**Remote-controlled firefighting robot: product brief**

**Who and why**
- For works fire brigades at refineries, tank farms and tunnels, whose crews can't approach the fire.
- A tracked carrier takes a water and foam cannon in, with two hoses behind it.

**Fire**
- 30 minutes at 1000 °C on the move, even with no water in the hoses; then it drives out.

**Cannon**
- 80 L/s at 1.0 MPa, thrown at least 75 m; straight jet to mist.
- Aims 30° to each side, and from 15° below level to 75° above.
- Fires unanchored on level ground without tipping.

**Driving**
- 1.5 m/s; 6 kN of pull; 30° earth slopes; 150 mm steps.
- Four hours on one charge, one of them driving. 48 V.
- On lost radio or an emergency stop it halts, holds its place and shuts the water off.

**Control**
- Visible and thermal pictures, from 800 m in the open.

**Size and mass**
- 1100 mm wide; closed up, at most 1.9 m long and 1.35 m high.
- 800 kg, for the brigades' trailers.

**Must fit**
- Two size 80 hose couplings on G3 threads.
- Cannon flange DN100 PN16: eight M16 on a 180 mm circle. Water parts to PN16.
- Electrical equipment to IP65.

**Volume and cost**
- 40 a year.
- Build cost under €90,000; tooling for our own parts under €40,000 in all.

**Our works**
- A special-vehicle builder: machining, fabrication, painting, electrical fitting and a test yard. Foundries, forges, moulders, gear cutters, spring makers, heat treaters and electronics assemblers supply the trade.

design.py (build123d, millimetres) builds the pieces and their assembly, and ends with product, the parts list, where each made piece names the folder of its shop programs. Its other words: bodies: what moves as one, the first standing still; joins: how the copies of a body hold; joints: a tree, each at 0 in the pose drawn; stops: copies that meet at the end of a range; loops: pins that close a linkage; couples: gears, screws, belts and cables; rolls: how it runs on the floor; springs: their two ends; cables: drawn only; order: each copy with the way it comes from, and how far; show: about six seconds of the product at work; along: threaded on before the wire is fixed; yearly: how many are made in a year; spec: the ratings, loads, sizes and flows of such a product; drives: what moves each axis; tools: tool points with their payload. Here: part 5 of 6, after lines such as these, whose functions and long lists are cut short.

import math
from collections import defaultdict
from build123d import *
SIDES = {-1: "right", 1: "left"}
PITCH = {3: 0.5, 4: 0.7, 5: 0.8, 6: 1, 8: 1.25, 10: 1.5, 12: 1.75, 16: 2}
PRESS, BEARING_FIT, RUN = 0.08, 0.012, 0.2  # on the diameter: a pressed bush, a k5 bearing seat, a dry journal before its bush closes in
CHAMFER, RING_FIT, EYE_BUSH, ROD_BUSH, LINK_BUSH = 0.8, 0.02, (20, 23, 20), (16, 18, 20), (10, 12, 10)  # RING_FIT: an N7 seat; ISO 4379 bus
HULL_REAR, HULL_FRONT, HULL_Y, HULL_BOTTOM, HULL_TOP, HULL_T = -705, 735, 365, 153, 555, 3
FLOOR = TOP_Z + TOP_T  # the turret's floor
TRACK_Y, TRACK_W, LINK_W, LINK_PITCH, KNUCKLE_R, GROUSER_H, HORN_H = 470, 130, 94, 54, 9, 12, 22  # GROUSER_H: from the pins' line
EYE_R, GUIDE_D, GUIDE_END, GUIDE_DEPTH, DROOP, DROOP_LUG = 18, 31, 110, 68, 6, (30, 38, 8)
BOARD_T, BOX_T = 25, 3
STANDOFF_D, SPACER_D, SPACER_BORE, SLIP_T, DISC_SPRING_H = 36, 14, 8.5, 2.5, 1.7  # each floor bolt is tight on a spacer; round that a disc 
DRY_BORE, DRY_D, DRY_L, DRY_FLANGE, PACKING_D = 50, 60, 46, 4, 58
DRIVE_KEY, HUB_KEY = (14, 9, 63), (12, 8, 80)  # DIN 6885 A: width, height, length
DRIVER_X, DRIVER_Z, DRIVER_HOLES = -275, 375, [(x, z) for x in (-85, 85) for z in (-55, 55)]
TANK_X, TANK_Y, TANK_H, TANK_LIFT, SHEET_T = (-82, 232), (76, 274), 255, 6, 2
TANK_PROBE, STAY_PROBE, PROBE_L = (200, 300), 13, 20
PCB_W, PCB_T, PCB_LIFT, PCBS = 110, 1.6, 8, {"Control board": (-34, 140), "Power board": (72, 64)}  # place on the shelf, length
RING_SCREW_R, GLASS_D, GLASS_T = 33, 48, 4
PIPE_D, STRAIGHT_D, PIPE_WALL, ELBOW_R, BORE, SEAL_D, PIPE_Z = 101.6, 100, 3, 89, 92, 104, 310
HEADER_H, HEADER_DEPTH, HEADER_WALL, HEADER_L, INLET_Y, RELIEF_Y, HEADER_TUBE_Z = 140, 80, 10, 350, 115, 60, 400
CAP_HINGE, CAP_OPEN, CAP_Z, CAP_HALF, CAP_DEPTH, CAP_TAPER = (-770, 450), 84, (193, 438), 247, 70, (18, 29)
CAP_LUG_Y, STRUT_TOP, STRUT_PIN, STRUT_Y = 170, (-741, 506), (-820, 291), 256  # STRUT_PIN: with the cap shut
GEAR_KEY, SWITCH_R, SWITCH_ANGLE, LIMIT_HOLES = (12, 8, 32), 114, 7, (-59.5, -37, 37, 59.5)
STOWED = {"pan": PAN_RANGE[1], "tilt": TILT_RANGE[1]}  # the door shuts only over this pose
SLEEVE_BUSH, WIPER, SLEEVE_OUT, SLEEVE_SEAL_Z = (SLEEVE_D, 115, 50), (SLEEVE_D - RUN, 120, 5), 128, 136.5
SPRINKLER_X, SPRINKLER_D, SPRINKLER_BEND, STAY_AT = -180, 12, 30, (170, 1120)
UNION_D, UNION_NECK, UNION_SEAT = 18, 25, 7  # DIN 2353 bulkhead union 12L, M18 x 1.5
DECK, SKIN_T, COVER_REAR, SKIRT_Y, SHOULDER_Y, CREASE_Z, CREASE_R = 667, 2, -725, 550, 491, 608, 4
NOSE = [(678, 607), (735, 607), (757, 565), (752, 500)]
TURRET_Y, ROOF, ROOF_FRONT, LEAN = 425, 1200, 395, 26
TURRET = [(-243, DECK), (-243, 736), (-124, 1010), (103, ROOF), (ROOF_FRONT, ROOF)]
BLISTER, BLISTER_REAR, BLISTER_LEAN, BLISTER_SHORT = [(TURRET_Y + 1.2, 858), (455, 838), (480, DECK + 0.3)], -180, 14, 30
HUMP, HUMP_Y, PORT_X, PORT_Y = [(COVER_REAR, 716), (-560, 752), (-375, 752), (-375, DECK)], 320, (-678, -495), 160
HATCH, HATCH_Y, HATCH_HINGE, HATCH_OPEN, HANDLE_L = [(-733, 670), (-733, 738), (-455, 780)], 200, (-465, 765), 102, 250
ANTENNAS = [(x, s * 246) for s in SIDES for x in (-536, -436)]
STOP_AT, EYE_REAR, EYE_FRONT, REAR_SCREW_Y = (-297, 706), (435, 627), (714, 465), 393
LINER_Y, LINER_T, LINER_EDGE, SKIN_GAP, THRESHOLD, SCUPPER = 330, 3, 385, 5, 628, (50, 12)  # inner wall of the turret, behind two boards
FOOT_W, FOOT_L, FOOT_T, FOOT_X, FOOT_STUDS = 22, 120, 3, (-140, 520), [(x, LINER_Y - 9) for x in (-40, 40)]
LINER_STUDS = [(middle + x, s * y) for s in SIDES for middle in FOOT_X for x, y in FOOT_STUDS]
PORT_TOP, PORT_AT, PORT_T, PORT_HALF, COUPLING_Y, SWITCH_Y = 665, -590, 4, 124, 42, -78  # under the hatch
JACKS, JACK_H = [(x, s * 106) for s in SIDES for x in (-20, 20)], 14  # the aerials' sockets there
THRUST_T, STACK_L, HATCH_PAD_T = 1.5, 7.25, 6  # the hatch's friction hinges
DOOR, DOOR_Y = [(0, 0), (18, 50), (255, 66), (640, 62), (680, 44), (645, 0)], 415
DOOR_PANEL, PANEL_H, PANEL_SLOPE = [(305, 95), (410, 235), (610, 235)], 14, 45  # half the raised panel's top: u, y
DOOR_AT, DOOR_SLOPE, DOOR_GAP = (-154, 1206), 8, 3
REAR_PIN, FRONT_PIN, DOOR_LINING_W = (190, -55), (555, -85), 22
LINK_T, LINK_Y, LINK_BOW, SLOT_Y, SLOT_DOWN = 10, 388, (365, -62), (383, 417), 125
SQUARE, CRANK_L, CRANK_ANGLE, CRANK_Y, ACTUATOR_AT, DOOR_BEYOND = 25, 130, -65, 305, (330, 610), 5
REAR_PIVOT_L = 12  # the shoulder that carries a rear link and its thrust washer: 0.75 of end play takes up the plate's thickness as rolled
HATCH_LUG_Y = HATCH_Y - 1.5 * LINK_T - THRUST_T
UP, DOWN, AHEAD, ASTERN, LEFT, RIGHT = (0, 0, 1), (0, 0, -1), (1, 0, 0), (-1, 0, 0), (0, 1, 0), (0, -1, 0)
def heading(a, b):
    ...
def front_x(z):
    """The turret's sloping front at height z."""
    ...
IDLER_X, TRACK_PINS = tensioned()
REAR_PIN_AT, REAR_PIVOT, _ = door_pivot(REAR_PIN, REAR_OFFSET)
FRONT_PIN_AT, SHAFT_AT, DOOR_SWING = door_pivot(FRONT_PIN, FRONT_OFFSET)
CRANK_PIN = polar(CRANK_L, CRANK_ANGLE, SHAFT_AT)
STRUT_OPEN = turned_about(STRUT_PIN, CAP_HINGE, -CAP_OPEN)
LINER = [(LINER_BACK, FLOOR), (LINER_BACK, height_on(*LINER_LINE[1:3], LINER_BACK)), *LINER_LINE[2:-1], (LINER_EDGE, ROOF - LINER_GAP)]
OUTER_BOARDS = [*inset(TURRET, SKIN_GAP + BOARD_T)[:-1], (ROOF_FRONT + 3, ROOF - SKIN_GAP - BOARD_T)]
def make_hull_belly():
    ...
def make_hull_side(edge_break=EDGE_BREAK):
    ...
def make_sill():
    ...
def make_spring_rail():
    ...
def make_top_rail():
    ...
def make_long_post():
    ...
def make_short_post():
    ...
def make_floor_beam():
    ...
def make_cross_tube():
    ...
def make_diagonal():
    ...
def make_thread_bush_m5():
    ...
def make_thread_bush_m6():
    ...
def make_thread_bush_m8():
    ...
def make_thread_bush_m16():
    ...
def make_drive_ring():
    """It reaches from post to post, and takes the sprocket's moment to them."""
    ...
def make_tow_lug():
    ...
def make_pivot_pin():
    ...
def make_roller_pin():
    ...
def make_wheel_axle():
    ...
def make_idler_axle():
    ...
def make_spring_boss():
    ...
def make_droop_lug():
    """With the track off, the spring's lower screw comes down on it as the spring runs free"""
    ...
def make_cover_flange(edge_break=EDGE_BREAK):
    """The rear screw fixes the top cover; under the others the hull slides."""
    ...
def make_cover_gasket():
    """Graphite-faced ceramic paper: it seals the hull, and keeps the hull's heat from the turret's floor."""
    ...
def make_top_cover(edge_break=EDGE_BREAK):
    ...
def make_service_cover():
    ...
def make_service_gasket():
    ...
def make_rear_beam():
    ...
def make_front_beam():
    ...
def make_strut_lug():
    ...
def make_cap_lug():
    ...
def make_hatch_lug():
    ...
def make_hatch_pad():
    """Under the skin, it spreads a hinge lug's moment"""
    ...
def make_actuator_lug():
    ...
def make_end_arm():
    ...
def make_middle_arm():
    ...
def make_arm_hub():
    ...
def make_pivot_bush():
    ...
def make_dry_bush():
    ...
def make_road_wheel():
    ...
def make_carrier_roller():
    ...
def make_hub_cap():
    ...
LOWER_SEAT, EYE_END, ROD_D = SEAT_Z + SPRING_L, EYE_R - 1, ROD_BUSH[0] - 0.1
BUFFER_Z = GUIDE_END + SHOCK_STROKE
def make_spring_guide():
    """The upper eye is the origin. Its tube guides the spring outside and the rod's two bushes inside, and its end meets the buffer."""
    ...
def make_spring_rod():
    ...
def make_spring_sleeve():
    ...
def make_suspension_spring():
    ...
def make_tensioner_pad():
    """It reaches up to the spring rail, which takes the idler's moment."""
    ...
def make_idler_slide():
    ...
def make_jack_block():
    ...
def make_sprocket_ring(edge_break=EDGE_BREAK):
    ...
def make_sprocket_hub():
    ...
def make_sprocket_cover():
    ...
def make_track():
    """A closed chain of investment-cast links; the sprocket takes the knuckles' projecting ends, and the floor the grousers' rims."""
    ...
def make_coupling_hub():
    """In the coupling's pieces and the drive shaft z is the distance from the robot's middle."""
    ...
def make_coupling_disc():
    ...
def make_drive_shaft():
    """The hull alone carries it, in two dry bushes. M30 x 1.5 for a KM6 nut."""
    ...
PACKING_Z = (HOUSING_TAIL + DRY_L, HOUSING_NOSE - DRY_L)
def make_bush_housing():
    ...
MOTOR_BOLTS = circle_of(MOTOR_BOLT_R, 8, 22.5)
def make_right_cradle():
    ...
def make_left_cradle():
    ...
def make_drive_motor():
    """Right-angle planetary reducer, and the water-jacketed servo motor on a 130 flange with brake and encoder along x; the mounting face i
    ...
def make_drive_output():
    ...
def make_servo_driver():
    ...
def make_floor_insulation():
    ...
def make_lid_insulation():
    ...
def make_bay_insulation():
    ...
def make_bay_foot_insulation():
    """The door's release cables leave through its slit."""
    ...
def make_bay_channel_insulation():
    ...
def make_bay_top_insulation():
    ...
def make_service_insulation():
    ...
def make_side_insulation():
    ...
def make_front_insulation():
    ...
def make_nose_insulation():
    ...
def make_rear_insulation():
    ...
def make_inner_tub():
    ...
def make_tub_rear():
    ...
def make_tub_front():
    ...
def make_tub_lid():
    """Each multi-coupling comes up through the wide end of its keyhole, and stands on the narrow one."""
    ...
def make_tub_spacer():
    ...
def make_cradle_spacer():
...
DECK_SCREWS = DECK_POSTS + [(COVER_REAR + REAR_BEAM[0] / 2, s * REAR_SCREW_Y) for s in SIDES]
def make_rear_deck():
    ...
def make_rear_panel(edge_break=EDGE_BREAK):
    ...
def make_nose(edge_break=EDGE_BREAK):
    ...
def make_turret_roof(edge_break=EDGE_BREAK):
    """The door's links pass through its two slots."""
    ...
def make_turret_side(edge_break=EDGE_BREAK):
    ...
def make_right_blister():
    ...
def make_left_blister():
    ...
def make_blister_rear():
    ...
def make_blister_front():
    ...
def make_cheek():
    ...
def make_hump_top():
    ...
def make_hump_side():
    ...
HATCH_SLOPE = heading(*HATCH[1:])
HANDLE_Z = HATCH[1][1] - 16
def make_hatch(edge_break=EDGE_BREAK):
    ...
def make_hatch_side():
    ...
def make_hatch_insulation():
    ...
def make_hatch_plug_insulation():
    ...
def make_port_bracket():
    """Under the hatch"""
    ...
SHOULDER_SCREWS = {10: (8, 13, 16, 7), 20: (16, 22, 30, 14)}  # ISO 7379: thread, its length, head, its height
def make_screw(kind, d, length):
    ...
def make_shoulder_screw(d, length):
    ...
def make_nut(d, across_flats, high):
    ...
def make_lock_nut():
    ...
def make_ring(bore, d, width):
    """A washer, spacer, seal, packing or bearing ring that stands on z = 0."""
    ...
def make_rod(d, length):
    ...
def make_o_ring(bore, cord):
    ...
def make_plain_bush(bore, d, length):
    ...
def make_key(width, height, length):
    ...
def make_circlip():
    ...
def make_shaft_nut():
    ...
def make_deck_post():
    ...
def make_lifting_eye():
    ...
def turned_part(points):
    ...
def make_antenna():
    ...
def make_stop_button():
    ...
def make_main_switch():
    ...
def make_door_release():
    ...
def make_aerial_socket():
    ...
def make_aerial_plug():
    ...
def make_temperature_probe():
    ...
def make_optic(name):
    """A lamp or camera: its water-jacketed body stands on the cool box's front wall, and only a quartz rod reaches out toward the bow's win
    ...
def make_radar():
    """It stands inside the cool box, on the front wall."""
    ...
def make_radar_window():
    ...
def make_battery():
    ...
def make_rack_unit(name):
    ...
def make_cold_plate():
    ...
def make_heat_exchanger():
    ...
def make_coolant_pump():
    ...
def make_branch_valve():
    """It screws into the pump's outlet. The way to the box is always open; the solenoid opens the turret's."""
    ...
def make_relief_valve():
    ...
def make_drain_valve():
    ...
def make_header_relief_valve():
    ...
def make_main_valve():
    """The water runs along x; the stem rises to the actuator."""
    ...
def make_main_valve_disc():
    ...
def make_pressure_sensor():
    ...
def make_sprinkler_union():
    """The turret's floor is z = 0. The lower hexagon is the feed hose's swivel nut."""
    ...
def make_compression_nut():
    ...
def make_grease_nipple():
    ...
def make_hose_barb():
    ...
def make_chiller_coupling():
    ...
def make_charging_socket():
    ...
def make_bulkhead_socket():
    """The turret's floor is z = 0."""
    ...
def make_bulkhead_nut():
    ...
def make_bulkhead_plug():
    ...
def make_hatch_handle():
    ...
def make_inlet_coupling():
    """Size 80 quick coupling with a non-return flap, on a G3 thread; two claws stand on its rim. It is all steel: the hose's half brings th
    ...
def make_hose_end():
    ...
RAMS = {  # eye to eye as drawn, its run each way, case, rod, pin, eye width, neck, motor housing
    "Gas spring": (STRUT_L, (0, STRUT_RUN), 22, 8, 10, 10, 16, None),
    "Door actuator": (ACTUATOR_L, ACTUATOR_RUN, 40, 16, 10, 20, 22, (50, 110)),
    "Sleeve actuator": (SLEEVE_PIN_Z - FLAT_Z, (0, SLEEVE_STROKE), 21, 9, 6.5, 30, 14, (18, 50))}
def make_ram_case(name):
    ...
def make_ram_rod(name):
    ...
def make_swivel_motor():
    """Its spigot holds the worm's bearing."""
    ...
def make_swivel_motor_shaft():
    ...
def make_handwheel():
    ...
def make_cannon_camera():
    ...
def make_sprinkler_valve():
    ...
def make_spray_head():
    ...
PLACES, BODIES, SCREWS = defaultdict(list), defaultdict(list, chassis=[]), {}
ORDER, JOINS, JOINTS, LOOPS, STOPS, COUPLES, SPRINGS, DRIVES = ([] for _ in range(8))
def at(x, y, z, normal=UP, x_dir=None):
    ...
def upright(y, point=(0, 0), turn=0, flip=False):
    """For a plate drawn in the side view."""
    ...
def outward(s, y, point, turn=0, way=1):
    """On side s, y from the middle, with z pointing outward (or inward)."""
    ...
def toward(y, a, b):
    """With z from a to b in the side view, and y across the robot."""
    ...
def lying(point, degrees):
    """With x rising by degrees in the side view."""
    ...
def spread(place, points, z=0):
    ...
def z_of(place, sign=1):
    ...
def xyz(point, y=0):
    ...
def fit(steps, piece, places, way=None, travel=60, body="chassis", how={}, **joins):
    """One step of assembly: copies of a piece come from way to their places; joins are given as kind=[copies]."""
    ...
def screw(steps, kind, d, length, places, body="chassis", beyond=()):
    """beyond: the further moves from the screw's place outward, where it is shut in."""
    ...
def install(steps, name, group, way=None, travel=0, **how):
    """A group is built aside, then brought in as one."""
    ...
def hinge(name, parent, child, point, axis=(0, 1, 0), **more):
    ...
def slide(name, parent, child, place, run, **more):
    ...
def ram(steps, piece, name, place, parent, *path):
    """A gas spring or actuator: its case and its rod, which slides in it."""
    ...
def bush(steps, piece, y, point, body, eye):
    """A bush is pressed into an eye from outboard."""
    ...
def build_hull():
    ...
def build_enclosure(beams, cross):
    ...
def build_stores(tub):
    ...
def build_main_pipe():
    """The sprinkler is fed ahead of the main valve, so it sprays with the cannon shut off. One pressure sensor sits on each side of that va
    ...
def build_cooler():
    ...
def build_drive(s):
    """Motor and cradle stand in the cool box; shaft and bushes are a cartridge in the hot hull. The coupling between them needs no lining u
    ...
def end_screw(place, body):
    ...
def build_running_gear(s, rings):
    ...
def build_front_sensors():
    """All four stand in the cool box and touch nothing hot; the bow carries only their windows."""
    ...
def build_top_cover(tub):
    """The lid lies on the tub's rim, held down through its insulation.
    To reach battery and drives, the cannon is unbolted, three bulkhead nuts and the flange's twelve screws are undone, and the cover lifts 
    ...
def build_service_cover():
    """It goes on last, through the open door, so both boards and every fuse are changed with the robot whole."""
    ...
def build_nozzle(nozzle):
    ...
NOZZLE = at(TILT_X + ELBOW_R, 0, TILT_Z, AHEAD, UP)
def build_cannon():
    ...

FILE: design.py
def build_liner():
    """Shut, with no hose water and 1000 C outside, the turret takes 1.9 kW through its boards and 2.7 kW through floor and journals after 30 minutes, and is then at 82 C."""
    steps, bush_y = [], SHAFT_BOSS_END - DRY_L
    roof, sides = fit(steps, "Liner roof", Pos()), []
    for s in SIDES:
        out = (0, s, 0)
        sides.append(side := fit(steps, f"{SIDES[s].title()} liner side", upright(s * (LINER_Y + LINER_T / 2)), out, weld=roof))
        fit(steps, "Liner foot", [Location((x, 0, FLOOR + FOOT_T / 2), (90 - 90 * s, 0, 0)) for x in FOOT_X], DOWN, weld=side)
        boss = fit(steps, "Shaft boss", outward(s, bush_y, SHAFT_AT), out, weld=side)
        fit(steps, "Link boss", outward(s, LINK_Y, REAR_PIVOT), out, weld=side)
        fit(steps, "Dry bush", outward(s, bush_y, SHAFT_AT), (0, -s, 0), press=boss)
    fit(steps, "Liner pocket", Pos(), LEFT, weld=sides[1])
    sill = fit(steps, "Liner sill", Pos(), AHEAD, weld=sum(sides, []))
    fit(steps, "Sprinkler stay", stay := at(*xyz(STAY_AT), AHEAD), DOWN, 40, weld=roof)
    fit(steps, "Temperature probe", stay * at(STAY_HALF, STAY_PROBE, 0, AHEAD), LEFT, 15)
    backing = roof
    for depth in (BOARD_T / 2, 1.5 * BOARD_T):
        sill = fit(steps, "Sill insulation", at(SILL_BACK + depth, 0, 0, AHEAD), AHEAD, glue=sill)
        backing = fit(steps, "Turret foot insulation", face_of(LINER, 0).offset(depth).location, ASTERN, glue=backing)
    for k, face in enumerate(("back", "slope", "roof"), 1):
        backing = roof
        for layer, corners in (("Turret", LINER), ("Outer", OUTER_BOARDS)):
            backing = fit(steps, f"{layer} {face} insulation", place := face_of(corners, k).offset(BOARD_T / 2).location, z_of(place), glue=backing)
    for s, backing in zip(SIDES, sides):
        for k, piece in enumerate((f"{SIDES[s].title()} liner insulation", "Turret side insulation")):
            backing = fit(steps, piece, upright(s * (LINER_Y + LINER_T + (k + 0.5) * BOARD_T)), (0, s, 0), glue=backing)
    for s in SIDES:
        crank = []
        journal = fit(crank, "Shaft journal", outward(s, CRANK_Y + LINK_T, SHAFT_AT, LINK_ANGLE), body="door shaft")
        fit(crank, "Door crank", upright(s * (CRANK_Y + LINK_T / 2), SHAFT_AT, CRANK_ANGLE), (0, -s, 0), 20, "door shaft", weld=journal)
        install(steps, f"{SIDES[s]} crank", crank, path=[[0, -s * 90, 0], [0, 0, -300]])
    install(ORDER, "liner", steps, path=[[0, 0, 45], [20, 0, 0], [0, 0, 605]])
    screw(ORDER, "Cap screw", 6, 12, stay * at(-SPRINKLER_D / 2 - 12, 0, 0, ASTERN), beyond=[[0, 0, -40], [600, 0, 0]])
    fit(ORDER, "Nut M6", spread(Pos(), LINER_STUDS, FLOOR + FOOT_T), how={"path": [[0, 0, 70], [950, 0, 0]]})


def build_actuators():
    """Without power, or with one actuator dead, the handle under the hatch frees both screws in the opening direction, and the door is lifted by its hand holds."""
    width = RAMS["Door actuator"][5]
    for s, side in SIDES.items():
        name = f"{side} actuator"
        pair = ram(ORDER, "Door actuator", name, toward(s * (CRANK_Y - width / 2), ACTUATOR_AT, CRANK_PIN), "chassis", [0, -s * 15, 0], [0, 0, 25], [800, 0, 0])
        screw(ORDER, "Shoulder screw", 10, width, outward(s, CRANK_Y - width - 0.25, ACTUATOR_AT, way=-1), beyond=[[0, 0, 20], [500, 0, 0]])
        LOOPS.append({"between": [name + " rod", "door shaft"], "at": xyz(CRANK_PIN, s * CRANK_Y), "axis": [0, 1, 0]})
    DRIVES.append({"joint": "door", "by": pair, "rated": 300, "peak": 400, "speed": 7, "brake": True})


def build_door_gear():
    fit(ORDER, "Cross shaft", outward(1, 0, SHAFT_AT, LINK_ANGLE), (0, 1, 0), 850, "door shaft")
    hinge("door", "chassis", "door shaft", xyz(SHAFT_AT), range=[-DOOR_BEYOND, DOOR_SWING], after=STOWED)
    for s, side in SIDES.items():
        out, y, link, steps = (0, s, 0), s * (LINK_Y + LINK_T / 2), f"{side} rear link", []
        fit(ORDER, "Front link", upright(y, SHAFT_AT, LINK_ANGLE), out, 40, "door shaft")
        end_screw(outward(s, LINK_Y + LINK_T, SHAFT_AT), "door shaft")
        bush(steps, "Link bush", y, REAR_PIVOT, link, fit(steps, "Rear link", upright(y, REAR_PIVOT, heading(REAR_PIVOT, REAR_PIN_AT)), body=link))
        install(ORDER, link, steps, out, 40)
        fit(ORDER, "Thrust washer", outward(s, LINK_Y + LINK_T, REAR_PIVOT), out, 15)
        screw(ORDER, "Shoulder screw", 10, REAR_PIVOT_L, outward(s, LINK_Y + REAR_PIVOT_L + 0.25, REAR_PIVOT))
        hinge(link, "chassis", link, xyz(REAR_PIVOT, y))
        LOOPS.append({"between": [link, "door"], "at": xyz(REAR_PIN_AT, y), "axis": [0, 1, 0]})
        width = RAMS["Door actuator"][5]
        screw(ORDER, "Shoulder screw", 10, width, outward(s, CRANK_Y - width - 0.25, CRANK_PIN, way=-1), "door shaft", beyond=[[0, -s * 6, 0], [0, 0, 30], [750, 0, 0]])


def build_red_cover():
    steps = []
    deck = fit(steps, "Rear deck", Pos(0, 0, DECK))
    roof = fit(steps, "Turret roof", Pos(), UP, weld=deck)
    hump = fit(steps, "Hump top", Pos(), UP, weld=deck)
    fit(steps, "Hatch pad", [Pos(HATCH_HINGE[0], s * HATCH_LUG_Y, HUMP[1][1] - SKIN_T) for s in SIDES], how={"path": [[0, 0, -50], [-100, 0, 0], [0, 0, -150]]}, weld=hump)
    ends, fronts = [], []
    for s, side in SIDES.items():
        out, mirrored = (0, s, 0), lambda x, lean: Location((x, 0, DECK), (0, lean, 0)) * at(0, 0, 0, (s, 0, 0), (0, s, 0))
        ends += fit(steps, "Hump side", upright(s * (HUMP_Y - SKIN_T / 2)), out, weld=hump + deck)
        wall = fit(steps, "Turret side", upright(s * (TURRET_Y - SKIN_T / 2)), out, weld=roof)
        skirt = fit(steps, f"{side.title()} skirt", Pos(), out, weld=deck + wall)
        blister = fit(steps, f"{side.title()} blister", Pos(), out, weld=wall + skirt)
        fit(steps, "Blister rear", mirrored(BLISTER_REAR - 1.25, BLISTER_LEAN), out, weld=blister + wall)
        fit(steps, "Blister front", mirrored(front_x(DECK) - BLISTER_SHORT + 1.3, -LEAN), out, weld=blister + wall)
        fit(steps, "Cheek", mirrored(front_x(DECK) + 1.3, -LEAN), out, weld=skirt + wall)
        fronts += skirt
    fit(steps, "Rear panel", at(COVER_REAR - SKIN_T / 2, 0, 0, AHEAD), ASTERN, weld=deck + ends + fronts)
    fit(steps, "Nose", Pos(), AHEAD, 120, weld=fronts)
    lugs = fit(steps, "Hatch lug", [upright(s * HATCH_LUG_Y, HATCH_HINGE) for s in SIDES], UP, weld=hump)
    fit(steps, "Antenna", spread(Pos(), ANTENNAS, HUMP[1][1]), UP, 30)
    fit(steps, "Thin nut M12", [at(x, y, HUMP[1][1] - SKIN_T, DOWN) for x, y in ANTENNAS], DOWN, 20)
    install(ORDER, "red cover", steps, UP, 950)
    # Each aerial's lead is screwed to its foot on the bench, hangs out of the hatch's opening while the cover is lowered, and is plugged in through it
    fit(ORDER, "Aerial plug", spread(Pos(PORT_AT, 0, PORT_TOP), JACKS, JACK_H), UP, 100)
    fit(ORDER, "Deck washer", spread(Pos(), DECK_SCREWS, DECK), UP, 10)
    screw(ORDER, "Button screw", 6, 12, spread(Pos(), DECK_SCREWS, DECK + 1.6))
    fit(ORDER, "Lifting eye", [at(COVER_REAR - SKIN_T, s * EYE_REAR[0], EYE_REAR[1], ASTERN, UP) for s in SIDES], ASTERN, 35)
    fit(ORDER, "Lifting eye", [at(EYE_FRONT[0], s * EYE_FRONT[1], NOSE[0][1], UP, (0, 1, 0)) for s in SIDES], UP, 30)
    fit(ORDER, "Stop button", at(TURRET[0][0], *STOP_AT, ASTERN), ASTERN, 70)
    fit(ORDER, "Panel nut", at(TURRET[0][0] + SKIN_T, *STOP_AT, AHEAD), how={"path": [[70, 0, 0], [0, 70, 0], [0, 0, 20], [950, 0, 0]]})
    return hump, lugs


def build_door():
    steps, frame = [], lying(DOOR_AT, DOOR_SLOPE)
    skin = fit(steps, "Door skin", frame, body="door")
    fit(steps, "Door panel", frame * lying(DOOR[2], heading(*DOOR[2:4])) * Pos(-DOOR[2][0], 0, PANEL_H), z_of(frame), 30, "door", weld=skin)
    for s in SIDES:
        bracket = fit(steps, "Door bracket", frame * upright(s * (BRACKET_Y + LINK_T / 2)), (0, s, 0), 40, "door", weld=skin)
        fit(steps, "Door side", frame * upright(s * (DOOR_Y - SKIN_T / 2)), (0, s, 0), 40, "door", weld=skin)
        for point in (REAR_PIN_AT, FRONT_PIN_AT):
            bush(steps, "Link bush", s * (BRACKET_Y + LINK_T / 2), point, "door", bracket)
    inner = []
    lining = fit(inner, "Door lining", frame, body="door")
    fit(inner, "Weld nut M5", spread(frame, FACING_SCREWS, DOOR_LINING_W), z_of(frame), 10, "door", weld=lining)
    fit(inner, "Door insulation", frame * Pos(0, 0, DOOR_LINING_W + BOARD_T / 2), z_of(frame), 40, "door", glue=lining)
    install(steps, "door lining", inner, z_of(frame, -1), 160)
    for s in SIDES:
        screw(steps, "Button screw", 6, 10, [frame * outward(s, BRACKET_Y - 1.5, (u, LINING_SCREW_W), way=-1) for u in LINING_SCREW_U], "door")
    face, under = frame * Pos(0, 0, DOOR_LINING_W - 1.5 - BOARD_T), z_of(frame, -1)
    fit(steps, "Door seal", face * Pos(0, 0, BOARD_T / 2), under, 130, "door", glue=lining)
    fit(steps, "Facing spacer", spread(face, FACING_SCREWS), under, 40, "door")
    fit(steps, "Door facing", face * Pos(0, 0, -FACING_T), under, 130, "door")
    screw(steps, "Button screw", 5, 35, [face * at(u, y, -FACING_T, DOWN) for u, y in FACING_SCREWS], "door")
    install(ORDER, "door", steps, UP, 200)
    for s, side in SIDES.items():
        for point, body in ((FRONT_PIN_AT, "door shaft"), (REAR_PIN_AT, f"{side} rear link")):
            screw(ORDER, "Shoulder screw", 10, LINK_T, outward(s, LINK_Y + 2 * LINK_T + 0.25, point), body)
    hinge("door pin", "door shaft", "door", xyz(FRONT_PIN_AT))


def build_hatch(hump, lugs):
    steps = []
    hatch = fit(steps, "Hatch", Pos(), body="hatch")
    sides = [fit(steps, "Hatch side", upright(s * (HATCH_Y - LINK_T / 2)), (0, s, 0), 30, "hatch", weld=hatch)[0] for s in SIDES]
    for s, side in zip(SIDES, sides):
        bush(steps, "Link bush", s * (HATCH_Y - LINK_T / 2), HATCH_HINGE, "hatch", [side])
    fit(steps, "Hatch handle", at(HATCH[0][0], 0, HANDLE_Z, ASTERN, (0, -1, 0)), ASTERN, 30, "hatch")
    screw(steps, "Button screw", 5, 10, [at(HATCH[0][0] + SKIN_T, s * (HANDLE_L / 2 - 10), HANDLE_Z, AHEAD) for s in SIDES], "hatch")
    backing = hatch
    for k, piece in enumerate(("Hatch insulation", "Hatch plug insulation")):
        backing = fit(steps, piece, lying(HATCH[1], HATCH_SLOPE) * Pos(0, 0, -SKIN_T - (k + 0.5) * BOARD_T), DOWN, 80, "hatch", glue=backing)
    install(ORDER, "hatch", steps, UP, 130)
    # Each side is squeezed between bronze washers with 1.2 kN: 8 to 17 N m of friction in all, against 6 N m of weight, and 85 N at the handle at most
    for s in SIDES:
        pin = lambda y: outward(s, y, HATCH_HINGE)
        fit(ORDER, "Thrust washer", pin(HATCH_Y - LINK_T - THRUST_T), AHEAD, 40)
        washer = fit(ORDER, "Thrust washer", pin(HATCH_Y), (0, s, 0), 15)
        fit(ORDER, "Disc springs", pin(HATCH_Y + THRUST_T), (0, s, 0), 15)
        screw(ORDER, "Shoulder screw", 10, 20, pin(HATCH_Y + THRUST_T + STACK_L))
    hinge("hatch", "chassis", "hatch", xyz(HATCH_HINGE), range=[0, HATCH_OPEN], holds_by=washer + sides[1:])
    STOPS.extend([{"joint": "hatch", "at": 0, "between": sides[:1] + hump}, {"joint": "hatch", "at": HATCH_OPEN, "between": hatch + lugs[:1]}])


INLET_X = HULL_REAR - HEADER_DEPTH - 6


def build_inlets():
    fit(ORDER, "Inlet coupling", [at(INLET_X, s * INLET_Y, PIPE_Z, ASTERN) for s in SIDES], ASTERN, 40)
    # The flaps and the shut valves lock in 7.9 L. A fire puts 17 kW into the header, which makes 1.2 L/s of steam; at 15.4 bar the relief valve passes 2.6 L/s of water
    for piece, y in (("Drain valve", 0), ("Header relief valve", RELIEF_Y)):
        fit(ORDER, piece, at(HULL_REAR - HEADER_DEPTH / 2, y, PIPE_Z - HEADER_H / 2, DOWN), DOWN, 80)
    steps, raised = [], lying(CAP_HINGE, -CAP_OPEN) * Pos(-CAP_HINGE[0], 0, -CAP_HINGE[1])
    cap = fit(steps, "Hose cap", raised, body="hose cap")
    ears = fit(steps, "Cap ear", [raised * upright(s * (CAP_LUG_Y + LINK_T + 0.1), CAP_HINGE) for s in SIDES], z_of(raised), 30, "hose cap", weld=cap)
    for s, ear in zip(SIDES, ears):
        fit(steps, "Strut boss", outward(s, STRUT_Y, STRUT_OPEN), (0, s, 0), 40, "hose cap", weld=cap)
        bush(steps, "Link bush", s * (CAP_LUG_Y + LINK_T + 0.1), CAP_HINGE, "hose cap", [ear])
    fit(steps, "Cap insulation", board := raised * at(CAP_RIM - CAP_DEPTH + SKIN_T + BOARD_T / 2, 0, 0, AHEAD), z_of(board), 80, "hose cap", glue=cap)
    install(ORDER, "hose cap", steps, ASTERN, 100)
    for s in SIDES:
        screw(ORDER, "Shoulder screw", 10, LINK_T, outward(s, CAP_LUG_Y + 1.5 * LINK_T + 0.25, CAP_HINGE))
    for s, side in SIDES.items():
        name, y = f"{side} strut", s * (STRUT_Y + LINK_T / 2)
        pair = ram(ORDER, "Gas spring", name, toward(y, STRUT_TOP, STRUT_OPEN), "chassis", [0, s * 60, 0])
        for point, body in ((STRUT_TOP, "chassis"), (STRUT_OPEN, "hose cap")):
            screw(ORDER, "Shoulder screw", 10, LINK_T, outward(s, STRUT_Y + LINK_T + 0.25, point), body)
        LOOPS.append({"between": [name + " rod", "hose cap"], "at": xyz(STRUT_OPEN, y), "axis": [0, 1, 0]})
        fit(ORDER, "Hose end", end := at(INLET_X - 26, s * INLET_Y, PIPE_Z, ASTERN), ASTERN, 40, f"{side} hose")
        slide(f"{side} hose", "chassis", f"{side} hose", end, (0, 200), loose=True)
    # The struts hold 18 N m against 5.4 of weight when it is open, and pass over centre to hold it shut
    hinge("hose cap", "chassis", "hose cap", xyz(CAP_HINGE), range=[-CAP_OPEN, 0], holds_by=pair)
    STOPS.extend([{"joint": "hose cap", "at": 0, "between": pair}, {"joint": "hose cap", "at": -CAP_OPEN, "between": cap + ["Inlet box-1"]}])


def build_robot():
    tub = build_enclosure(*build_hull())
    build_front_sensors()
    build_stores(tub)
    build_main_pipe()
    sprockets = {s: build_drive(s) for s in SIDES}
    build_cooler()
    for s in SIDES:
        build_running_gear(s, sprockets[s])
    build_top_cover(tub)
    build_cannon()
    build_actuators()
    build_liner()
    build_nozzle(NOZZLE)
    build_door_gear()
    hump, lugs = build_red_cover()
    build_door()
    build_hatch(hump, lugs)
    build_inlets()
    build_service_cover()


build_robot()


def copies(piece, shape):
    return [place * shape for place in PLACES[piece]]


if __name__ == "__main__":
    assembly = Compound(children=[
        *copies("Hull belly", make_hull_belly()),  # Hull belly
        *copies("Floor beam", make_floor_beam()),  # Floor beam
        *copies("Thread bush M8", make_thread_bush_m8()),  # Thread bush M8
        *copies("Thread bush M5", make_thread_bush_m5()),  # Thread bush M5
        *copies("Hull side", make_hull_side()),  # Hull side
        *copies("Sill", make_sill()),  # Sill
        *copies("Long post", make_long_post()),  # Long post
        *copies("Spring rail", make_spring_rail()),  # Spring rail
        *copies("Diagonal", make_diagonal()),  # Diagonal
        *copies("Short post", make_short_post()),  # Short post
        *copies("Top rail", make_top_rail()),  # Top rail
        *copies("Cover flange", make_cover_flange()),  # Cover flange
        *copies("Thread bush M6", make_thread_bush_m6()),  # Thread bush M6
        *copies("Drive ring", make_drive_ring()),  # Drive ring
        *copies("Pivot pin", make_pivot_pin()),  # Pivot pin
        *copies("Spring boss", make_spring_boss()),  # Spring boss
        *copies("Droop lug", make_droop_lug()),  # Droop lug
        *copies("Roller pin", make_roller_pin()),  # Roller pin
        *copies("Tensioner pad", make_tensioner_pad()),  # Tensioner pad
        *copies("Jack block", make_jack_block()),  # Jack block
        *copies("Cross tube", make_cross_tube()),  # Cross tube
        *copies("Header", make_header()),  # Header
        *copies("Header end", make_header_end()),  # Header end
        *copies("Header neck", make_header_neck()),  # Header neck
        *copies("Inlet nipple", make_inlet_nipple()),  # Inlet nipple
        *copies("Inlet box", make_inlet_box()),  # Inlet box
        *copies("Inlet box side", make_inlet_box_side()),  # Inlet box side
        *copies("Cap lug", make_cap_lug()),  # Cap lug
        *copies("Strut lug", make_strut_lug()),  # Strut lug
        *copies("Tow lug", make_tow_lug()),  # Tow lug
        *copies("Rear insulation", make_rear_insulation()),  # Rear insulation
        *copies("Floor insulation", make_floor_insulation()),  # Floor insulation
        *copies("Ceramic standoff", make_ring(9, STANDOFF_D, 2 * BOARD_T)),  # Ceramic standoff
        *copies("Side insulation", make_side_insulation()),  # Side insulation
        *copies("Front insulation", make_front_insulation()),  # Front insulation
        *copies("Nose insulation", make_nose_insulation()),  # Nose insulation
        *copies("Inner tub", make_inner_tub()),  # Inner tub
        *copies("Tub rear", make_tub_rear()),  # Tub rear
        *copies("Tub front", make_tub_front()),  # Tub front
        *copies("Short stud", make_rod(6, 12)),  # Short stud
        *copies("Long stud", make_rod(6, 25)),  # Long stud
        *copies("Tub spacer", make_tub_spacer()),  # Tub spacer
        *copies("Cradle spacer", make_cradle_spacer()),  # Cradle spacer
        *copies("Slip washer", make_ring(15, 28, SLIP_T)),  # Slip washer
        *copies("Floor spring", make_ring(14.2, 28, DISC_SPRING_H)),  # Floor spring
        *copies("Cap screw M8x70", make_screw("Cap screw", 8, 70)),  # Cap screw M8x70
        *copies("Floor washer", make_ring(9, 28, 3)),  # Floor washer
        *copies("Cap screw M8x65", make_screw("Cap screw", 8, 65)),  # Cap screw M8x65
        *copies("Front camera", make_optic("Front camera")),  # Front camera
        *copies("Porthole glass", turned_part([(0, 0), (GLASS_D / 2, 0), (GLASS_D / 2, GLASS_T), (0, GLASS_T)])),  # Porthole glass
        *copies("Window ring", make_window_ring()),  # Window ring
        *copies("Cap screw M5x16", make_screw("Cap screw", 5, 16)),  # Cap screw M5x16
        *copies("Lamp", make_optic("Lamp")),  # Lamp
        *copies("Radar", make_radar()),  # Radar
        *copies("Nut M6", make_nut(6, 10, 5.2)),  # Nut M6
        *copies("Radar window", make_radar_window()),  # Radar window
        *copies("Radar frame", make_radar_frame()),  # Radar frame
        *copies("Cap screw M5x12", make_screw("Cap screw", 5, 12)),  # Cap screw M5x12
        *copies("Tank hood", make_tank_hood()),  # Tank hood
        *copies("Tank trough", make_tank_trough()),  # Tank trough
        *copies("Tank wall", make_tank_wall()),  # Tank wall
        *copies("Hose barb", make_hose_barb()),  # Hose barb
        *copies("Relief valve", make_relief_valve()),  # Relief valve
        *copies("Weld stud", make_rod(6, 10)),  # Weld stud
        *copies("Temperature probe", make_temperature_probe()),  # Temperature probe
        *copies("Battery pad", make_battery_pad()),  # Battery pad
        *copies("Battery", make_battery()),  # Battery
        *copies("Battery strap", make_battery_strap()),  # Battery strap
        *copies("Cold plate", make_cold_plate()),  # Cold plate
        *copies("Converter", make_rack_unit("Converter")),  # Converter
        *copies("Contactor", make_rack_unit("Contactor")),  # Contactor
        *copies("Safety relay", make_rack_unit("Safety relay")),  # Safety relay
        *copies("Radio", make_rack_unit("Radio")),  # Radio
        *copies("Board shelf", make_board_shelf()),  # Board shelf
        *copies("Board standoff", make_ring(3, 4.2, PCB_LIFT + SHEET_T)),  # Board standoff
        *copies("Control board", make_control_board()),  # Control board
        *copies("Cap screw M3x8", make_screw("Cap screw", 3, 8)),  # Cap screw M3x8
        *copies("Power board", make_power_board()),  # Power board
        *copies("Main pipe", make_main_pipe()),  # Main pipe
        *copies("Pipe flange", make_pipe_flange()),  # Pipe flange
        *copies("Main valve", make_main_valve()),  # Main valve
        *copies("Main valve disc", make_main_valve_disc()),  # Main valve disc
        *copies("Elbow", make_elbow()),  # Elbow
        *copies("Riser pipe", make_riser_pipe()),  # Riser pipe
        *copies("Riser flange", make_riser_flange()),  # Riser flange
        *copies("Pipe boss", make_pipe_boss()),  # Pipe boss
        *copies("Sprinkler valve", make_sprinkler_valve()),  # Sprinkler valve
        *copies("Pressure sensor", make_pressure_sensor()),  # Pressure sensor
        *copies("O ring 98x3.5", make_o_ring(98, 3.5)),  # O ring 98x3.5
        *copies("Cap screw M8x30", make_screw("Cap screw", 8, 30)),  # Cap screw M8x30
        *copies("Right cradle", make_right_cradle()),  # Right cradle
        *copies("Drive motor", make_drive_motor()),  # Drive motor
        *copies("Drive output", make_drive_output()),  # Drive output
        *copies("Cap screw M10x25", make_screw("Cap screw", 10, 25)),  # Cap screw M10x25
        *copies("Coupling hub", make_coupling_hub()),  # Coupling hub
        *copies("Drive key", make_key(*DRIVE_KEY)),  # Drive key
        *copies("Servo driver", make_servo_driver()),  # Servo driver
        *copies("Cap screw M6x14", make_screw("Cap screw", 6, 14)),  # Cap screw M6x14
        *copies("Cap screw M8x75", make_screw("Cap screw", 8, 75)),  # Cap screw M8x75
        *copies("Coupling disc", make_coupling_disc()),  # Coupling disc
        *copies("Bush housing", make_bush_housing()),  # Bush housing
        *copies("Dry bush", make_dry_bush()),  # Dry bush
        *copies("Graphite packing", make_ring(DRY_BORE - RUN, PACKING_D, PACKING_Z[1] - PACKING_Z[0])),  # Graphite packing
        *copies("Drive shaft", make_drive_shaft()),  # Drive shaft
        *copies("Hub key", make_key(*HUB_KEY)),  # Hub key
        *copies("Hex screw M8x25", make_screw("Hex screw", 8, 25)),  # Hex screw M8x25
        *copies("Sprocket hub", make_sprocket_hub()),  # Sprocket hub
        *copies("Sprocket ring", make_sprocket_ring()),  # Sprocket ring
        *copies("Shaft nut", make_shaft_nut()),  # Shaft nut
        *copies("Sprocket cover", make_sprocket_cover()),  # Sprocket cover
        *copies("Button screw M8x16", make_screw("Button screw", 8, 16)),  # Button screw M8x16
        *copies("Left cradle", make_left_cradle()),  # Left cradle
        *copies("Cooler bracket", make_cooler_bracket()),  # Cooler bracket
        *copies("Heat exchanger", make_heat_exchanger()),  # Heat exchanger
        *copies("Cap screw M5x10", make_screw("Cap screw", 5, 10)),  # Cap screw M5x10
        *copies("Coolant pump", make_coolant_pump()),  # Coolant pump
        *copies("Branch valve", make_branch_valve()),  # Branch valve
        *copies("End arm", make_end_arm()),  # End arm
        *copies("Arm hub", make_arm_hub()),  # Arm hub
        *copies("Wheel axle", make_wheel_axle()),  # Wheel axle
        *copies("Pivot bush", make_pivot_bush()),  # Pivot bush
        *copies("Spring guide", make_spring_guide()),  # Spring guide
        *copies("Rod bush", make_plain_bush(*ROD_BUSH)),  # Rod bush
        *copies("Spring sleeve", make_spring_sleeve()),  # Spring sleeve
        *copies("Suspension spring", make_suspension_spring()),  # Suspension spring
        *copies("Spring rod", make_spring_rod()),  # Spring rod
        *copies("Spring buffer", make_ring(ROD_D - 0.04, GUIDE_D, LOWER_SEAT - BUFFER_Z)),  # Spring buffer
        *copies("Eye bush", make_plain_bush(*EYE_BUSH)),  # Eye bush
        *copies("Shoulder screw 20x20", make_shoulder_screw(20, 20)),  # Shoulder screw 20x20
        *copies("Thin nut M16", make_nut(16, 24, 8)),  # Thin nut M16
        *copies("End washer", make_ring(11, 34, 3)),  # End washer
        *copies("Hex screw M10x20", make_screw("Hex screw", 10, 20)),  # Hex screw M10x20
        *copies("Middle arm", make_middle_arm()),  # Middle arm
        *copies("Road wheel", make_road_wheel()),  # Road wheel
        *copies("Hub cap", make_hub_cap()),  # Hub cap
        *copies("Button screw M5x10", make_screw("Button screw", 5, 10)),  # Button screw M5x10
        *copies("Idler slide", make_idler_slide()),  # Idler slide
        *copies("Idler axle", make_idler_axle()),  # Idler axle
        *copies("Washer M12", make_ring(13, 24, 2.5)),  # Washer M12
        *copies("Hex screw M12x40", make_screw("Hex screw", 12, 40)),  # Hex screw M12x40
        *copies("Thin nut M12", make_nut(12, 18, 6)),  # Thin nut M12
        *copies("Hex screw M12x80", make_screw("Hex screw", 12, 80)),  # Hex screw M12x80
        *copies("Carrier roller", make_carrier_roller()),  # Carrier roller
        *copies("Track", make_track()),  # Track

        *copies("Tub lid", make_tub_lid()),  # Tub lid
        *copies("Lid insulation", make_lid_insulation()),  # Lid insulation
        *copies("Top cover", make_top_cover()),  # Top cover
        *copies("Cover gasket", make_cover_gasket()),  # Cover gasket
        *copies("Cover stud", make_rod(6, 18)),  # Cover stud
        *copies("Weld nut M8", make_nut(8, 14, 6.5)),  # Weld nut M8
        *copies("Bulkhead socket", make_bulkhead_socket()),  # Bulkhead socket
        *copies("Bulkhead nut", make_bulkhead_nut()),  # Bulkhead nut
        *copies("Bulkhead plug", make_bulkhead_plug()),  # Bulkhead plug
        *copies("Sprinkler union", make_sprinkler_union()),  # Sprinkler union
        *copies("Union nut", make_nut(UNION_D, 27, 6)),  # Union nut
        *copies("Compression nut", make_compression_nut()),  # Compression nut
        *copies("Rear beam", make_rear_beam()),  # Rear beam
        *copies("Thread bush M16", make_thread_bush_m16()),  # Thread bush M16
        *copies("Front beam", make_front_beam()),  # Front beam
        *copies("Actuator lug", make_actuator_lug()),  # Actuator lug
        *copies("Port bracket", make_port_bracket()),  # Port bracket
        *copies("Chiller coupling", make_chiller_coupling()),  # Chiller coupling
        *copies("Charging socket", make_charging_socket()),  # Charging socket
        *copies("Cap screw M4x8", make_screw("Cap screw", 4, 8)),  # Cap screw M4x8
        *copies("Main switch", make_main_switch()),  # Main switch
        *copies("Door release", make_door_release()),  # Door release
        *copies("Aerial socket", make_aerial_socket()),  # Aerial socket
        *copies("Aerial plug", make_aerial_plug()),  # Aerial plug
        *copies("Panel nut", make_nut(22, 25, 4)),  # Panel nut
        *copies("Cap screw M6x12", make_screw("Cap screw", 6, 12)),  # Cap screw M6x12
        *copies("Deck post", make_deck_post()),  # Deck post
        *copies("Cooler stand", make_cooler_stand()),  # Cooler stand
        *copies("Bay foot insulation", make_bay_foot_insulation()),  # Bay foot insulation
        *copies("Bay insulation", make_bay_insulation()),  # Bay insulation
        *copies("Bay channel insulation", make_bay_channel_insulation()),  # Bay channel insulation
        *copies("Bay top insulation", make_bay_top_insulation()),  # Bay top insulation
        *copies("Spindle", make_spindle()),  # Spindle
        *copies("Limit plate", make_limit_plate()),  # Limit plate
        *copies("Cannon base", make_cannon_base()),  # Cannon base
        *copies("Base gasket", make_base_gasket()),  # Base gasket
        *copies("Hex screw M6x10", make_screw("Hex screw", 6, 10)),  # Hex screw M6x10
        *copies("Hex screw M16x45", make_screw("Hex screw", 16, 45)),  # Hex screw M16x45
        *copies("O ring 108x3.5", make_o_ring(108, 3.5)),  # O ring 108x3.5
        *copies("Swivel cover", make_swivel_cover()),  # Swivel cover
        *copies("Gear key", make_key(*GEAR_KEY)),  # Gear key
        *copies("Worm wheel", make_worm_wheel()),  # Worm wheel
        *copies("Gear case", make_gear_case()),  # Gear case
        *copies("Swivel bearing inner ring", make_ring(110, 132, 20)),  # Swivel bearing inner ring
        *copies("Swivel bearing outer ring", make_ring(132.1, 160, 20)),  # Swivel bearing outer ring
        *copies("Circlip", make_circlip()),  # Circlip
        *copies("Grease nipple", make_grease_nipple()),  # Grease nipple
        *copies("Worm", make_worm()),  # Worm
        *copies("Worm bearing inner ring", make_ring(17, 24.4, 12)),  # Worm bearing inner ring
        *copies("Worm bearing outer ring", make_ring(24.5, 40, 12)),  # Worm bearing outer ring
        *copies("Worm cap", make_worm_cap()),  # Worm cap
        *copies("Lip seal", make_ring(12, 22, 5)),  # Lip seal
        *copies("Cap screw M4x12", make_screw("Cap screw", 4, 12)),  # Cap screw M4x12
        *copies("Swivel motor", make_swivel_motor()),  # Swivel motor
        *copies("Swivel motor shaft", make_swivel_motor_shaft()),  # Swivel motor shaft
        *copies("Handwheel", make_handwheel()),  # Handwheel
        *copies("Handwheel pin", make_rod(4, 24)),  # Handwheel pin
        *copies("Proximity switch", make_rod(12, 62)),  # Proximity switch
        *copies("Low-tilt switch", make_rod(12, 62)),  # Low-tilt switch
        *copies("Switch nut", make_nut(12, 18, 6)),  # Switch nut
        *copies("Swivel socket", make_swivel_socket()),  # Swivel socket
        *copies("Cross pipe", make_cross_pipe()),  # Cross pipe
        *copies("Nozzle nipple", make_nozzle_nipple()),  # Nozzle nipple
        *copies("Nozzle body", make_nozzle_body()),  # Nozzle body
        *copies("Spider", make_spider()),  # Spider
        *copies("Baffle stem", make_baffle_stem()),  # Baffle stem
        *copies("Lock nut M12", make_lock_nut()),  # Lock nut M12
        *copies("Baffle", make_baffle()),  # Baffle
        *copies("Nozzle sleeve", make_nozzle_sleeve()),  # Nozzle sleeve
        *copies("O ring 109x3.5", make_o_ring(109, 3.5)),  # O ring 109x3.5
        *copies("Sleeve bush", make_plain_bush(*SLEEVE_BUSH)),  # Sleeve bush
        *copies("Sleeve wiper", make_ring(*WIPER)),  # Sleeve wiper
        *copies("Sleeve actuator case", make_ram_case("Sleeve actuator")),  # Sleeve actuator case
        *copies("Sleeve actuator rod", make_ram_rod("Sleeve actuator")),  # Sleeve actuator rod
        *copies("Button screw M6x40", make_screw("Button screw", 6, 40)),  # Button screw M6x40
        *copies("Camera bracket", make_camera_bracket()),  # Camera bracket
        *copies("Cannon camera", make_cannon_camera()),  # Cannon camera
        *copies("Thermal camera", make_cannon_camera()),  # Thermal camera
        *copies("Cap screw M6x10", make_screw("Cap screw", 6, 10)),  # Cap screw M6x10
        *copies("Sprinkler pipe", make_sprinkler_pipe()),  # Sprinkler pipe
        *copies("Spray head", make_spray_head()),  # Spray head
        *copies("Door actuator case", make_ram_case("Door actuator")),  # Door actuator case
        *copies("Door actuator rod", make_ram_rod("Door actuator")),  # Door actuator rod
        *copies("Shoulder screw 10x20", make_shoulder_screw(10, 20)),  # Shoulder screw 10x20
        *copies("Liner roof", make_liner_roof()),  # Liner roof
        *copies("Right liner side", make_right_liner_side()),  # Right liner side
        *copies("Left liner side", make_left_liner_side()),  # Left liner side
        *copies("Liner pocket", make_liner_pocket()),  # Liner pocket
        *copies("Liner foot", make_liner_foot()),  # Liner foot
        *copies("Shaft boss", make_shaft_boss()),  # Shaft boss
        *copies("Link boss", make_link_boss()),  # Link boss
        *copies("Liner sill", make_liner_sill()),  # Liner sill
        *copies("Sill insulation", make_sill_insulation()),  # Sill insulation
        *copies("Sprinkler stay", make_sprinkler_stay()),  # Sprinkler stay
        *copies("Turret foot insulation", make_turret_foot_insulation()),  # Turret foot insulation
        *copies("Turret back insulation", make_turret_back_insulation()),  # Turret back insulation
        *copies("Turret slope insulation", make_turret_slope_insulation()),  # Turret slope insulation
        *copies("Turret roof insulation", make_turret_roof_insulation()),  # Turret roof insulation
        *copies("Outer back insulation", make_outer_back_insulation()),  # Outer back insulation
        *copies("Outer slope insulation", make_outer_slope_insulation()),  # Outer slope insulation
        *copies("Outer roof insulation", make_outer_roof_insulation()),  # Outer roof insulation
        *copies("Right liner insulation", make_right_liner_insulation()),  # Right liner insulation
        *copies("Left liner insulation", make_left_liner_insulation()),  # Left liner insulation
        *copies("Turret side insulation", make_turret_side_insulation()),  # Turret side insulation
        *copies("Shaft journal", make_shaft_journal()),  # Shaft journal
        *copies("Door crank", make_door_crank()),  # Door crank
        *copies("Cross shaft", make_cross_shaft()),  # Cross shaft
        *copies("Front link", make_front_link()),  # Front link
        *copies("Rear link", make_rear_link()),  # Rear link
        *copies("Link bush", make_plain_bush(*LINK_BUSH)),  # Link bush
        *copies("Shoulder screw 10x12", make_shoulder_screw(10, REAR_PIVOT_L)),  # Shoulder screw 10x12
        *copies("Shoulder screw 10x10", make_shoulder_screw(10, 10)),  # Shoulder screw 10x10
        *copies("Rear deck", make_rear_deck()),  # Rear deck
        *copies("Turret roof", make_turret_roof()),  # Turret roof
        *copies("Hump top", make_hump_top()),  # Hump top
        *copies("Hatch pad", make_hatch_pad()),  # Hatch pad
        *copies("Hump side", make_hump_side()),  # Hump side
        *copies("Turret side", make_turret_side()),  # Turret side
        *copies("Right skirt", make_right_skirt()),  # Right skirt
        *copies("Right blister", make_right_blister()),  # Right blister
        *copies("Blister rear", make_blister_rear()),  # Blister rear
        *copies("Blister front", make_blister_front()),  # Blister front
        *copies("Cheek", make_cheek()),  # Cheek
        *copies("Left skirt", make_left_skirt()),  # Left skirt
        *copies("Left blister", make_left_blister()),  # Left blister
        *copies("Rear panel", make_rear_panel()),  # Rear panel
        *copies("Nose", make_nose()),  # Nose
        *copies("Hatch lug", make_hatch_lug()),  # Hatch lug
        *copies("Antenna", make_antenna()),  # Antenna
        *copies("Deck washer", make_ring(6.4, 18, 1.6)),  # Deck washer
        *copies("Button screw M6x12", make_screw("Button screw", 6, 12)),  # Button screw M6x12
        *copies("Button screw M6x10", make_screw("Button screw", 6, 10)),  # Button screw M6x10
        *copies("Lifting eye", make_lifting_eye()),  # Lifting eye
        *copies("Stop button", make_stop_button()),  # Stop button
        *copies("Door skin", make_door_skin()),  # Door skin
        *copies("Door panel", make_door_panel()),  # Door panel
        *copies("Door bracket", make_door_bracket()),  # Door bracket
        *copies("Door side", make_door_side()),  # Door side
        *copies("Door lining", make_door_lining()),  # Door lining
        *copies("Door insulation", make_door_insulation()),  # Door insulation
        *copies("Door seal", make_door_seal()),  # Door seal
        *copies("Weld nut M5", make_nut(5, 10, 4)),  # Weld nut M5
        *copies("Facing spacer", make_ring(5.5, 13, BOARD_T)),  # Facing spacer
        *copies("Door facing", make_door_facing()),  # Door facing
        *copies("Button screw M5x35", make_screw("Button screw", 5, 35)),  # Button screw M5x35
        *copies("Hatch", make_hatch()),  # Hatch
        *copies("Hatch side", make_hatch_side()),  # Hatch side
        *copies("Hatch handle", make_hatch_handle()),  # Hatch handle
        *copies("Hatch insulation", make_hatch_insulation()),  # Hatch insulation
        *copies("Hatch plug insulation", make_hatch_plug_insulation()),  # Hatch plug insulation
        *copies("Thrust washer", make_ring(10.2, 20, THRUST_T)),  # Thrust washer
        *copies("Disc springs", make_ring(10.2, 20, STACK_L)),  # Disc springs
        *copies("Inlet coupling", make_inlet_coupling()),  # Inlet coupling
        *copies("Drain valve", make_drain_valve()),  # Drain valve
        *copies("Header relief valve", make_header_relief_valve()),  # Header relief valve
        *copies("Hose cap", make_hose_cap()),  # Hose cap
        *copies("Cap ear", make_cap_ear()),  # Cap ear
        *copies("Strut boss", make_strut_boss()),  # Strut boss
        *copies("Cap insulation", make_cap_insulation()),  # Cap insulation
        *copies("Gas spring case", make_ram_case("Gas spring")),  # Gas spring case
        *copies("Gas spring rod", make_ram_rod("Gas spring")),  # Gas spring rod
        *copies("Hose end", make_hose_end()),  # Hose end
        *copies("Service gasket", make_service_gasket()),  # Service gasket
        *copies("Service cover", make_service_cover()),  # Service cover
        *copies("Service insulation", make_service_insulation()),  # Service insulation
    ])

STAINLESS, BLACK, RED, FIBRE = "stainless steel 304", "#17191d paint", "#c8141f paint", "#e8e4d8 plastic"
HOT_BRONZE = "bronze CuAl10"  # for the bushes and thrust washers that stand in the fire
MADE = {
    (STAINLESS, BLACK): "Hull belly, Hull side, Sill, Spring rail, Top rail, Cover flange, Long post, Short post, Floor beam, Cross tube, Diagonal, Drive ring, Tow lug, Pivot pin, Roller pin, Spring boss, Droop lug, Tensioner pad, Jack block, Thread bush M5, Thread bush M6, Thread bush M8, Thread bush M16, "
                        "Header, Header end, Header neck, Inlet nipple, Inlet box, Inlet box side, Cap lug, Strut lug, Hose cap, Cap ear, Strut boss, Spring sleeve, Sprocket cover, Bush housing, Top cover, Rear beam, "
                        "Front beam, Service cover, Actuator lug, Port bracket, Front link, Rear link, Door bracket",
    (STAINLESS, RED): "Rear deck, Rear panel, Right skirt, Left skirt, Nose, Turret roof, Turret side, Right blister, Left blister, Blister rear, Blister front, Cheek, Hump top, Hump side, Hatch lug, Hatch pad, Hatch, Hatch side, Door skin, Door panel, Door side, "
                      "Cannon base, Swivel socket, Swivel cover, Cross pipe, Limit plate",
    (STAINLESS, "#8f8c86 steel"): "End arm, Middle arm, Arm hub, Wheel axle, Idler axle, Idler slide, Road wheel, Carrier roller, Hub cap, Spring guide, Spring rod, Sprocket ring, Sprocket hub",
    (STAINLESS, "stainless steel"): "Cooler stand, Sprinkler stay, Tank hood, Tank trough, Tank wall, Battery strap, Window ring, Radar frame, Pipe flange, Main pipe, Pipe boss, Riser pipe, Riser flange, Spindle, Nozzle nipple, Spider, Baffle stem, Baffle, Sprinkler pipe, "
                                    "Tub spacer, Cradle spacer, Door facing, Liner roof, Right liner side, Left liner side, Liner pocket, Liner sill, Liner foot, Shaft boss, Link boss, Shaft journal, Cross shaft, Door crank, Door lining, Camera bracket",
    ("stainless steel 420", "stainless steel"): "Drive shaft, Coupling hub, Worm",
    ("mild steel S235", "zinc steel"): "Right cradle, Left cradle",
    ("aluminium 5052-H32", "aluminium"): "Inner tub, Tub rear, Tub front, Tub lid, Board shelf, Cooler bracket",
    ("aluminium 6061-T6", "#202124 anodised aluminium"): "Gear case, Worm cap, Nozzle body, Nozzle sleeve",
    (HOT_BRONZE, "bronze"): "Pivot bush, Dry bush",
    ("phosphor bronze", "bronze"): "Coupling disc",
    ("rubber EPDM", "black rubber"): "Battery pad",
    ("silicone", "#a8432c plastic"): "Service gasket",
    ("foam", "black rubber"): "Base gasket",
    ("spring steel", "blackened steel"): "Suspension spring",
    ("felt", FIBRE): "Floor insulation, Lid insulation, Service insulation, Side insulation, Front insulation, Nose insulation, Rear insulation, Cap insulation, Hatch insulation, Door insulation, Turret side insulation, "
                     "Turret foot insulation, Turret back insulation, Turret slope insulation, Turret roof insulation, Sill insulation, Door seal, Bay insulation, Bay channel insulation, Bay top insulation, Hatch plug insulation, "
                     "Outer back insulation, Outer slope insulation, Outer roof insulation, Right liner insulation, Left liner insulation, Bay foot insulation, Cover gasket",
    ("FR4", "green plastic"): "Control board, Power board"}
STANDARDS = {"Cap screw": "ISO4762", "Button screw": "ISO7380", "Hex screw": "ISO4017"}


def thread(male, d, pitch, start, end):
    point = lambda p: list(p) if isinstance(p, tuple) else [0, 0, p]
    return {"male": male, "d": d, "pitch": pitch, "from": point(start), "to": point(end)}


def tapped(d, points, z0, z1):
    return [thread(False, d, PITCH[d], (x, y, z0), (x, y, z1)) for x, y in points]


def unit(name, grams=None, finish="stainless steel", material=STAINLESS, threads=(), **more):
    return {"bought": name, "finish": finish, "material": material, **({"grams": grams} if grams else {}), **({"threads": list(threads)} if threads else {}), **more}


def screw_entry(kind, d, length):
    if kind in STANDARDS:
        return unit(f"{STANDARDS[kind]} M{d}x{length}")
    size, run = SHOULDER_SCREWS[d][:2]
    return unit(f"shoulder screw ISO 7379 {d} x {length}, M{size}, {'A4-80' if d == EYE_BUSH[0] else 'A2'}", threads=[thread(True, size, PITCH[size], -length - 0.25, -length - 0.25 - run)])


DARK, ALLOY = "#25272b paint", "aluminium 6061-T6"
GEARMOTOR = "water-jacketed servo gearmotor 48 V 3 kW, 9.5 N m to 3000 rpm, 5200 rpm at most, encoder, spring brake, right-angle planetary reducer 50:1, hollow output"
SWIVEL_MOTOR = "planetary gear motor 48 V 190 W, 250 rpm, 5 N m, absolute encoder, built-in CAN driver, IP67"
MAIN_VALVE = "weld-end butterfly valve DN100 PN16 with its gear motor actuator 24 V 40 W, 60 N m, CAN; it shuts from its capacitor when supply or signal is lost, and is held to a set part opening while its hard-wired interlock input is dead, with a separate terminal for the interlock's feed"
BULKHEAD = "sealed bulkhead multi-coupling M84 x 2, keyed, with power, signal and coaxial contacts and dry-break fluid couplings"
RAM_NAMES = {"Gas spring": "stainless traction gas spring 175 N, 40 stroke", "Door actuator": "self-locking linear actuator 48 V 60 W, 1500 N, bronze-bushed eyes, end switches, CAN driver, IP66, with a cable release that lets it extend freely",
             "Sleeve actuator": "self-locking linear actuator 48 V 10 W, 400 N, 30 stroke, position sensor, CAN driver, IP67"}
BOUGHT = {
    "Track": unit(f"heat-resistant steel track chain, {len(TRACK_PINS)} links, pitch {LINK_PITCH}, {TRACK_W} wide", finish="#77736c steel"),
    "Drive motor": unit(GEARMOTOR, 24000, DARK, ALLOY, tapped(10, MOTOR_BOLTS, 0, -24)),
    "Drive output": unit(GEARMOTOR, 1200),
    "Servo driver": unit("liquid-cooled servo driver 48 V 80 A, 200 A peak, CAN, brake output, two-channel safe torque off", 1600, DARK, ALLOY, tapped(6, DRIVER_HOLES, 0, -10)),
    "Swivel bearing inner ring": unit("crossed-roller bearing RB 11020 UU, 110 x 160 x 20, C0 54 kN", 640, material="bearing steel 100Cr6"),
    "Swivel bearing outer ring": unit("crossed-roller bearing RB 11020 UU, 110 x 160 x 20, C0 54 kN", 920, material="bearing steel 100Cr6"),
    "Worm wheel": unit("throated bronze worm wheel, module 2.5, 64 teeth, right hand, bored 110 and keyed", finish="bronze", material="phosphor bronze"),
    "Grease nipple": unit("grease nipple DIN 71412 A M6", threads=[thread(True, 6, 1, 0, -5)]),
    "Spring buffer": unit("knitted stainless wire buffer 16 x 31 x 24, 25 kN at 8 of squeeze", 35),
    "Worm bearing inner ring": unit("BEARING 6203"), "Worm bearing outer ring": unit("BEARING 6203"),
    **{piece: unit("CuAl10 bronze bush with graphite pockets, ISO 4379 {} x {} x {}".format(*size), finish="bronze", material=HOT_BRONZE) for piece, size in (("Eye bush", EYE_BUSH), ("Rod bush", ROD_BUSH), ("Link bush", LINK_BUSH))},
    "Thrust washer": unit("CuAl10 bronze thrust washer ISO 6525 10 x 20 x 1.5", finish="bronze", material=HOT_BRONZE),
    "Disc springs": unit("stack of stainless disc springs DIN 2093 A 20, five in series and a 0.8 shim, 8.55 free, 1.2 kN as fitted", 12, material="stainless spring steel 301"),
    "Lip seal": unit("lip seal 12 x 22 x 5 FKM", 3, "black rubber", "rubber FKM"),
    "Graphite packing": unit("graphite packing ring 50 x 58 x 18, squeezed to 15.4", 18, DARK, "graphite"),
    "Ceramic standoff": unit("steatite spacer 36 x 9 x 50", 125, FIBRE, "ceramic"),
    "Drive key": unit("parallel key DIN 6885 A 14 x 9 x 63", material="steel C45"), "Hub key": unit("parallel key DIN 6885 A 12 x 8 x 80"), "Gear key": unit("parallel key DIN 6885 A 12 x 8 x 32"),
    "Shaft nut": unit("self-locking shaft nut KM6 M30 x 1.5", threads=[thread(False, 30, 1.5, 0, 7)]),
    "End washer": unit("washer ISO 7094 M10, 11 x 34 x 3"), "Floor washer": unit("washer ISO 7094 M8, 9 x 28 x 3"), "Washer M12": unit("ISO7089 M12"),
    "Nut M6": unit("ISO4032 M6"), "Lock nut M12": unit("ISO7040 M12"), "Thin nut M12": unit("ISO4035 M12"), "Thin nut M16": unit("ISO4035 M16"), "Switch nut": unit("ISO4035 M12x1"),
    "Short stud": unit("STUD M6x12"), "Cover stud": unit("STUD M6x18"), "Long stud": unit("STUD M6x25"), "Board standoff": unit("STANDOFF M3x10"),
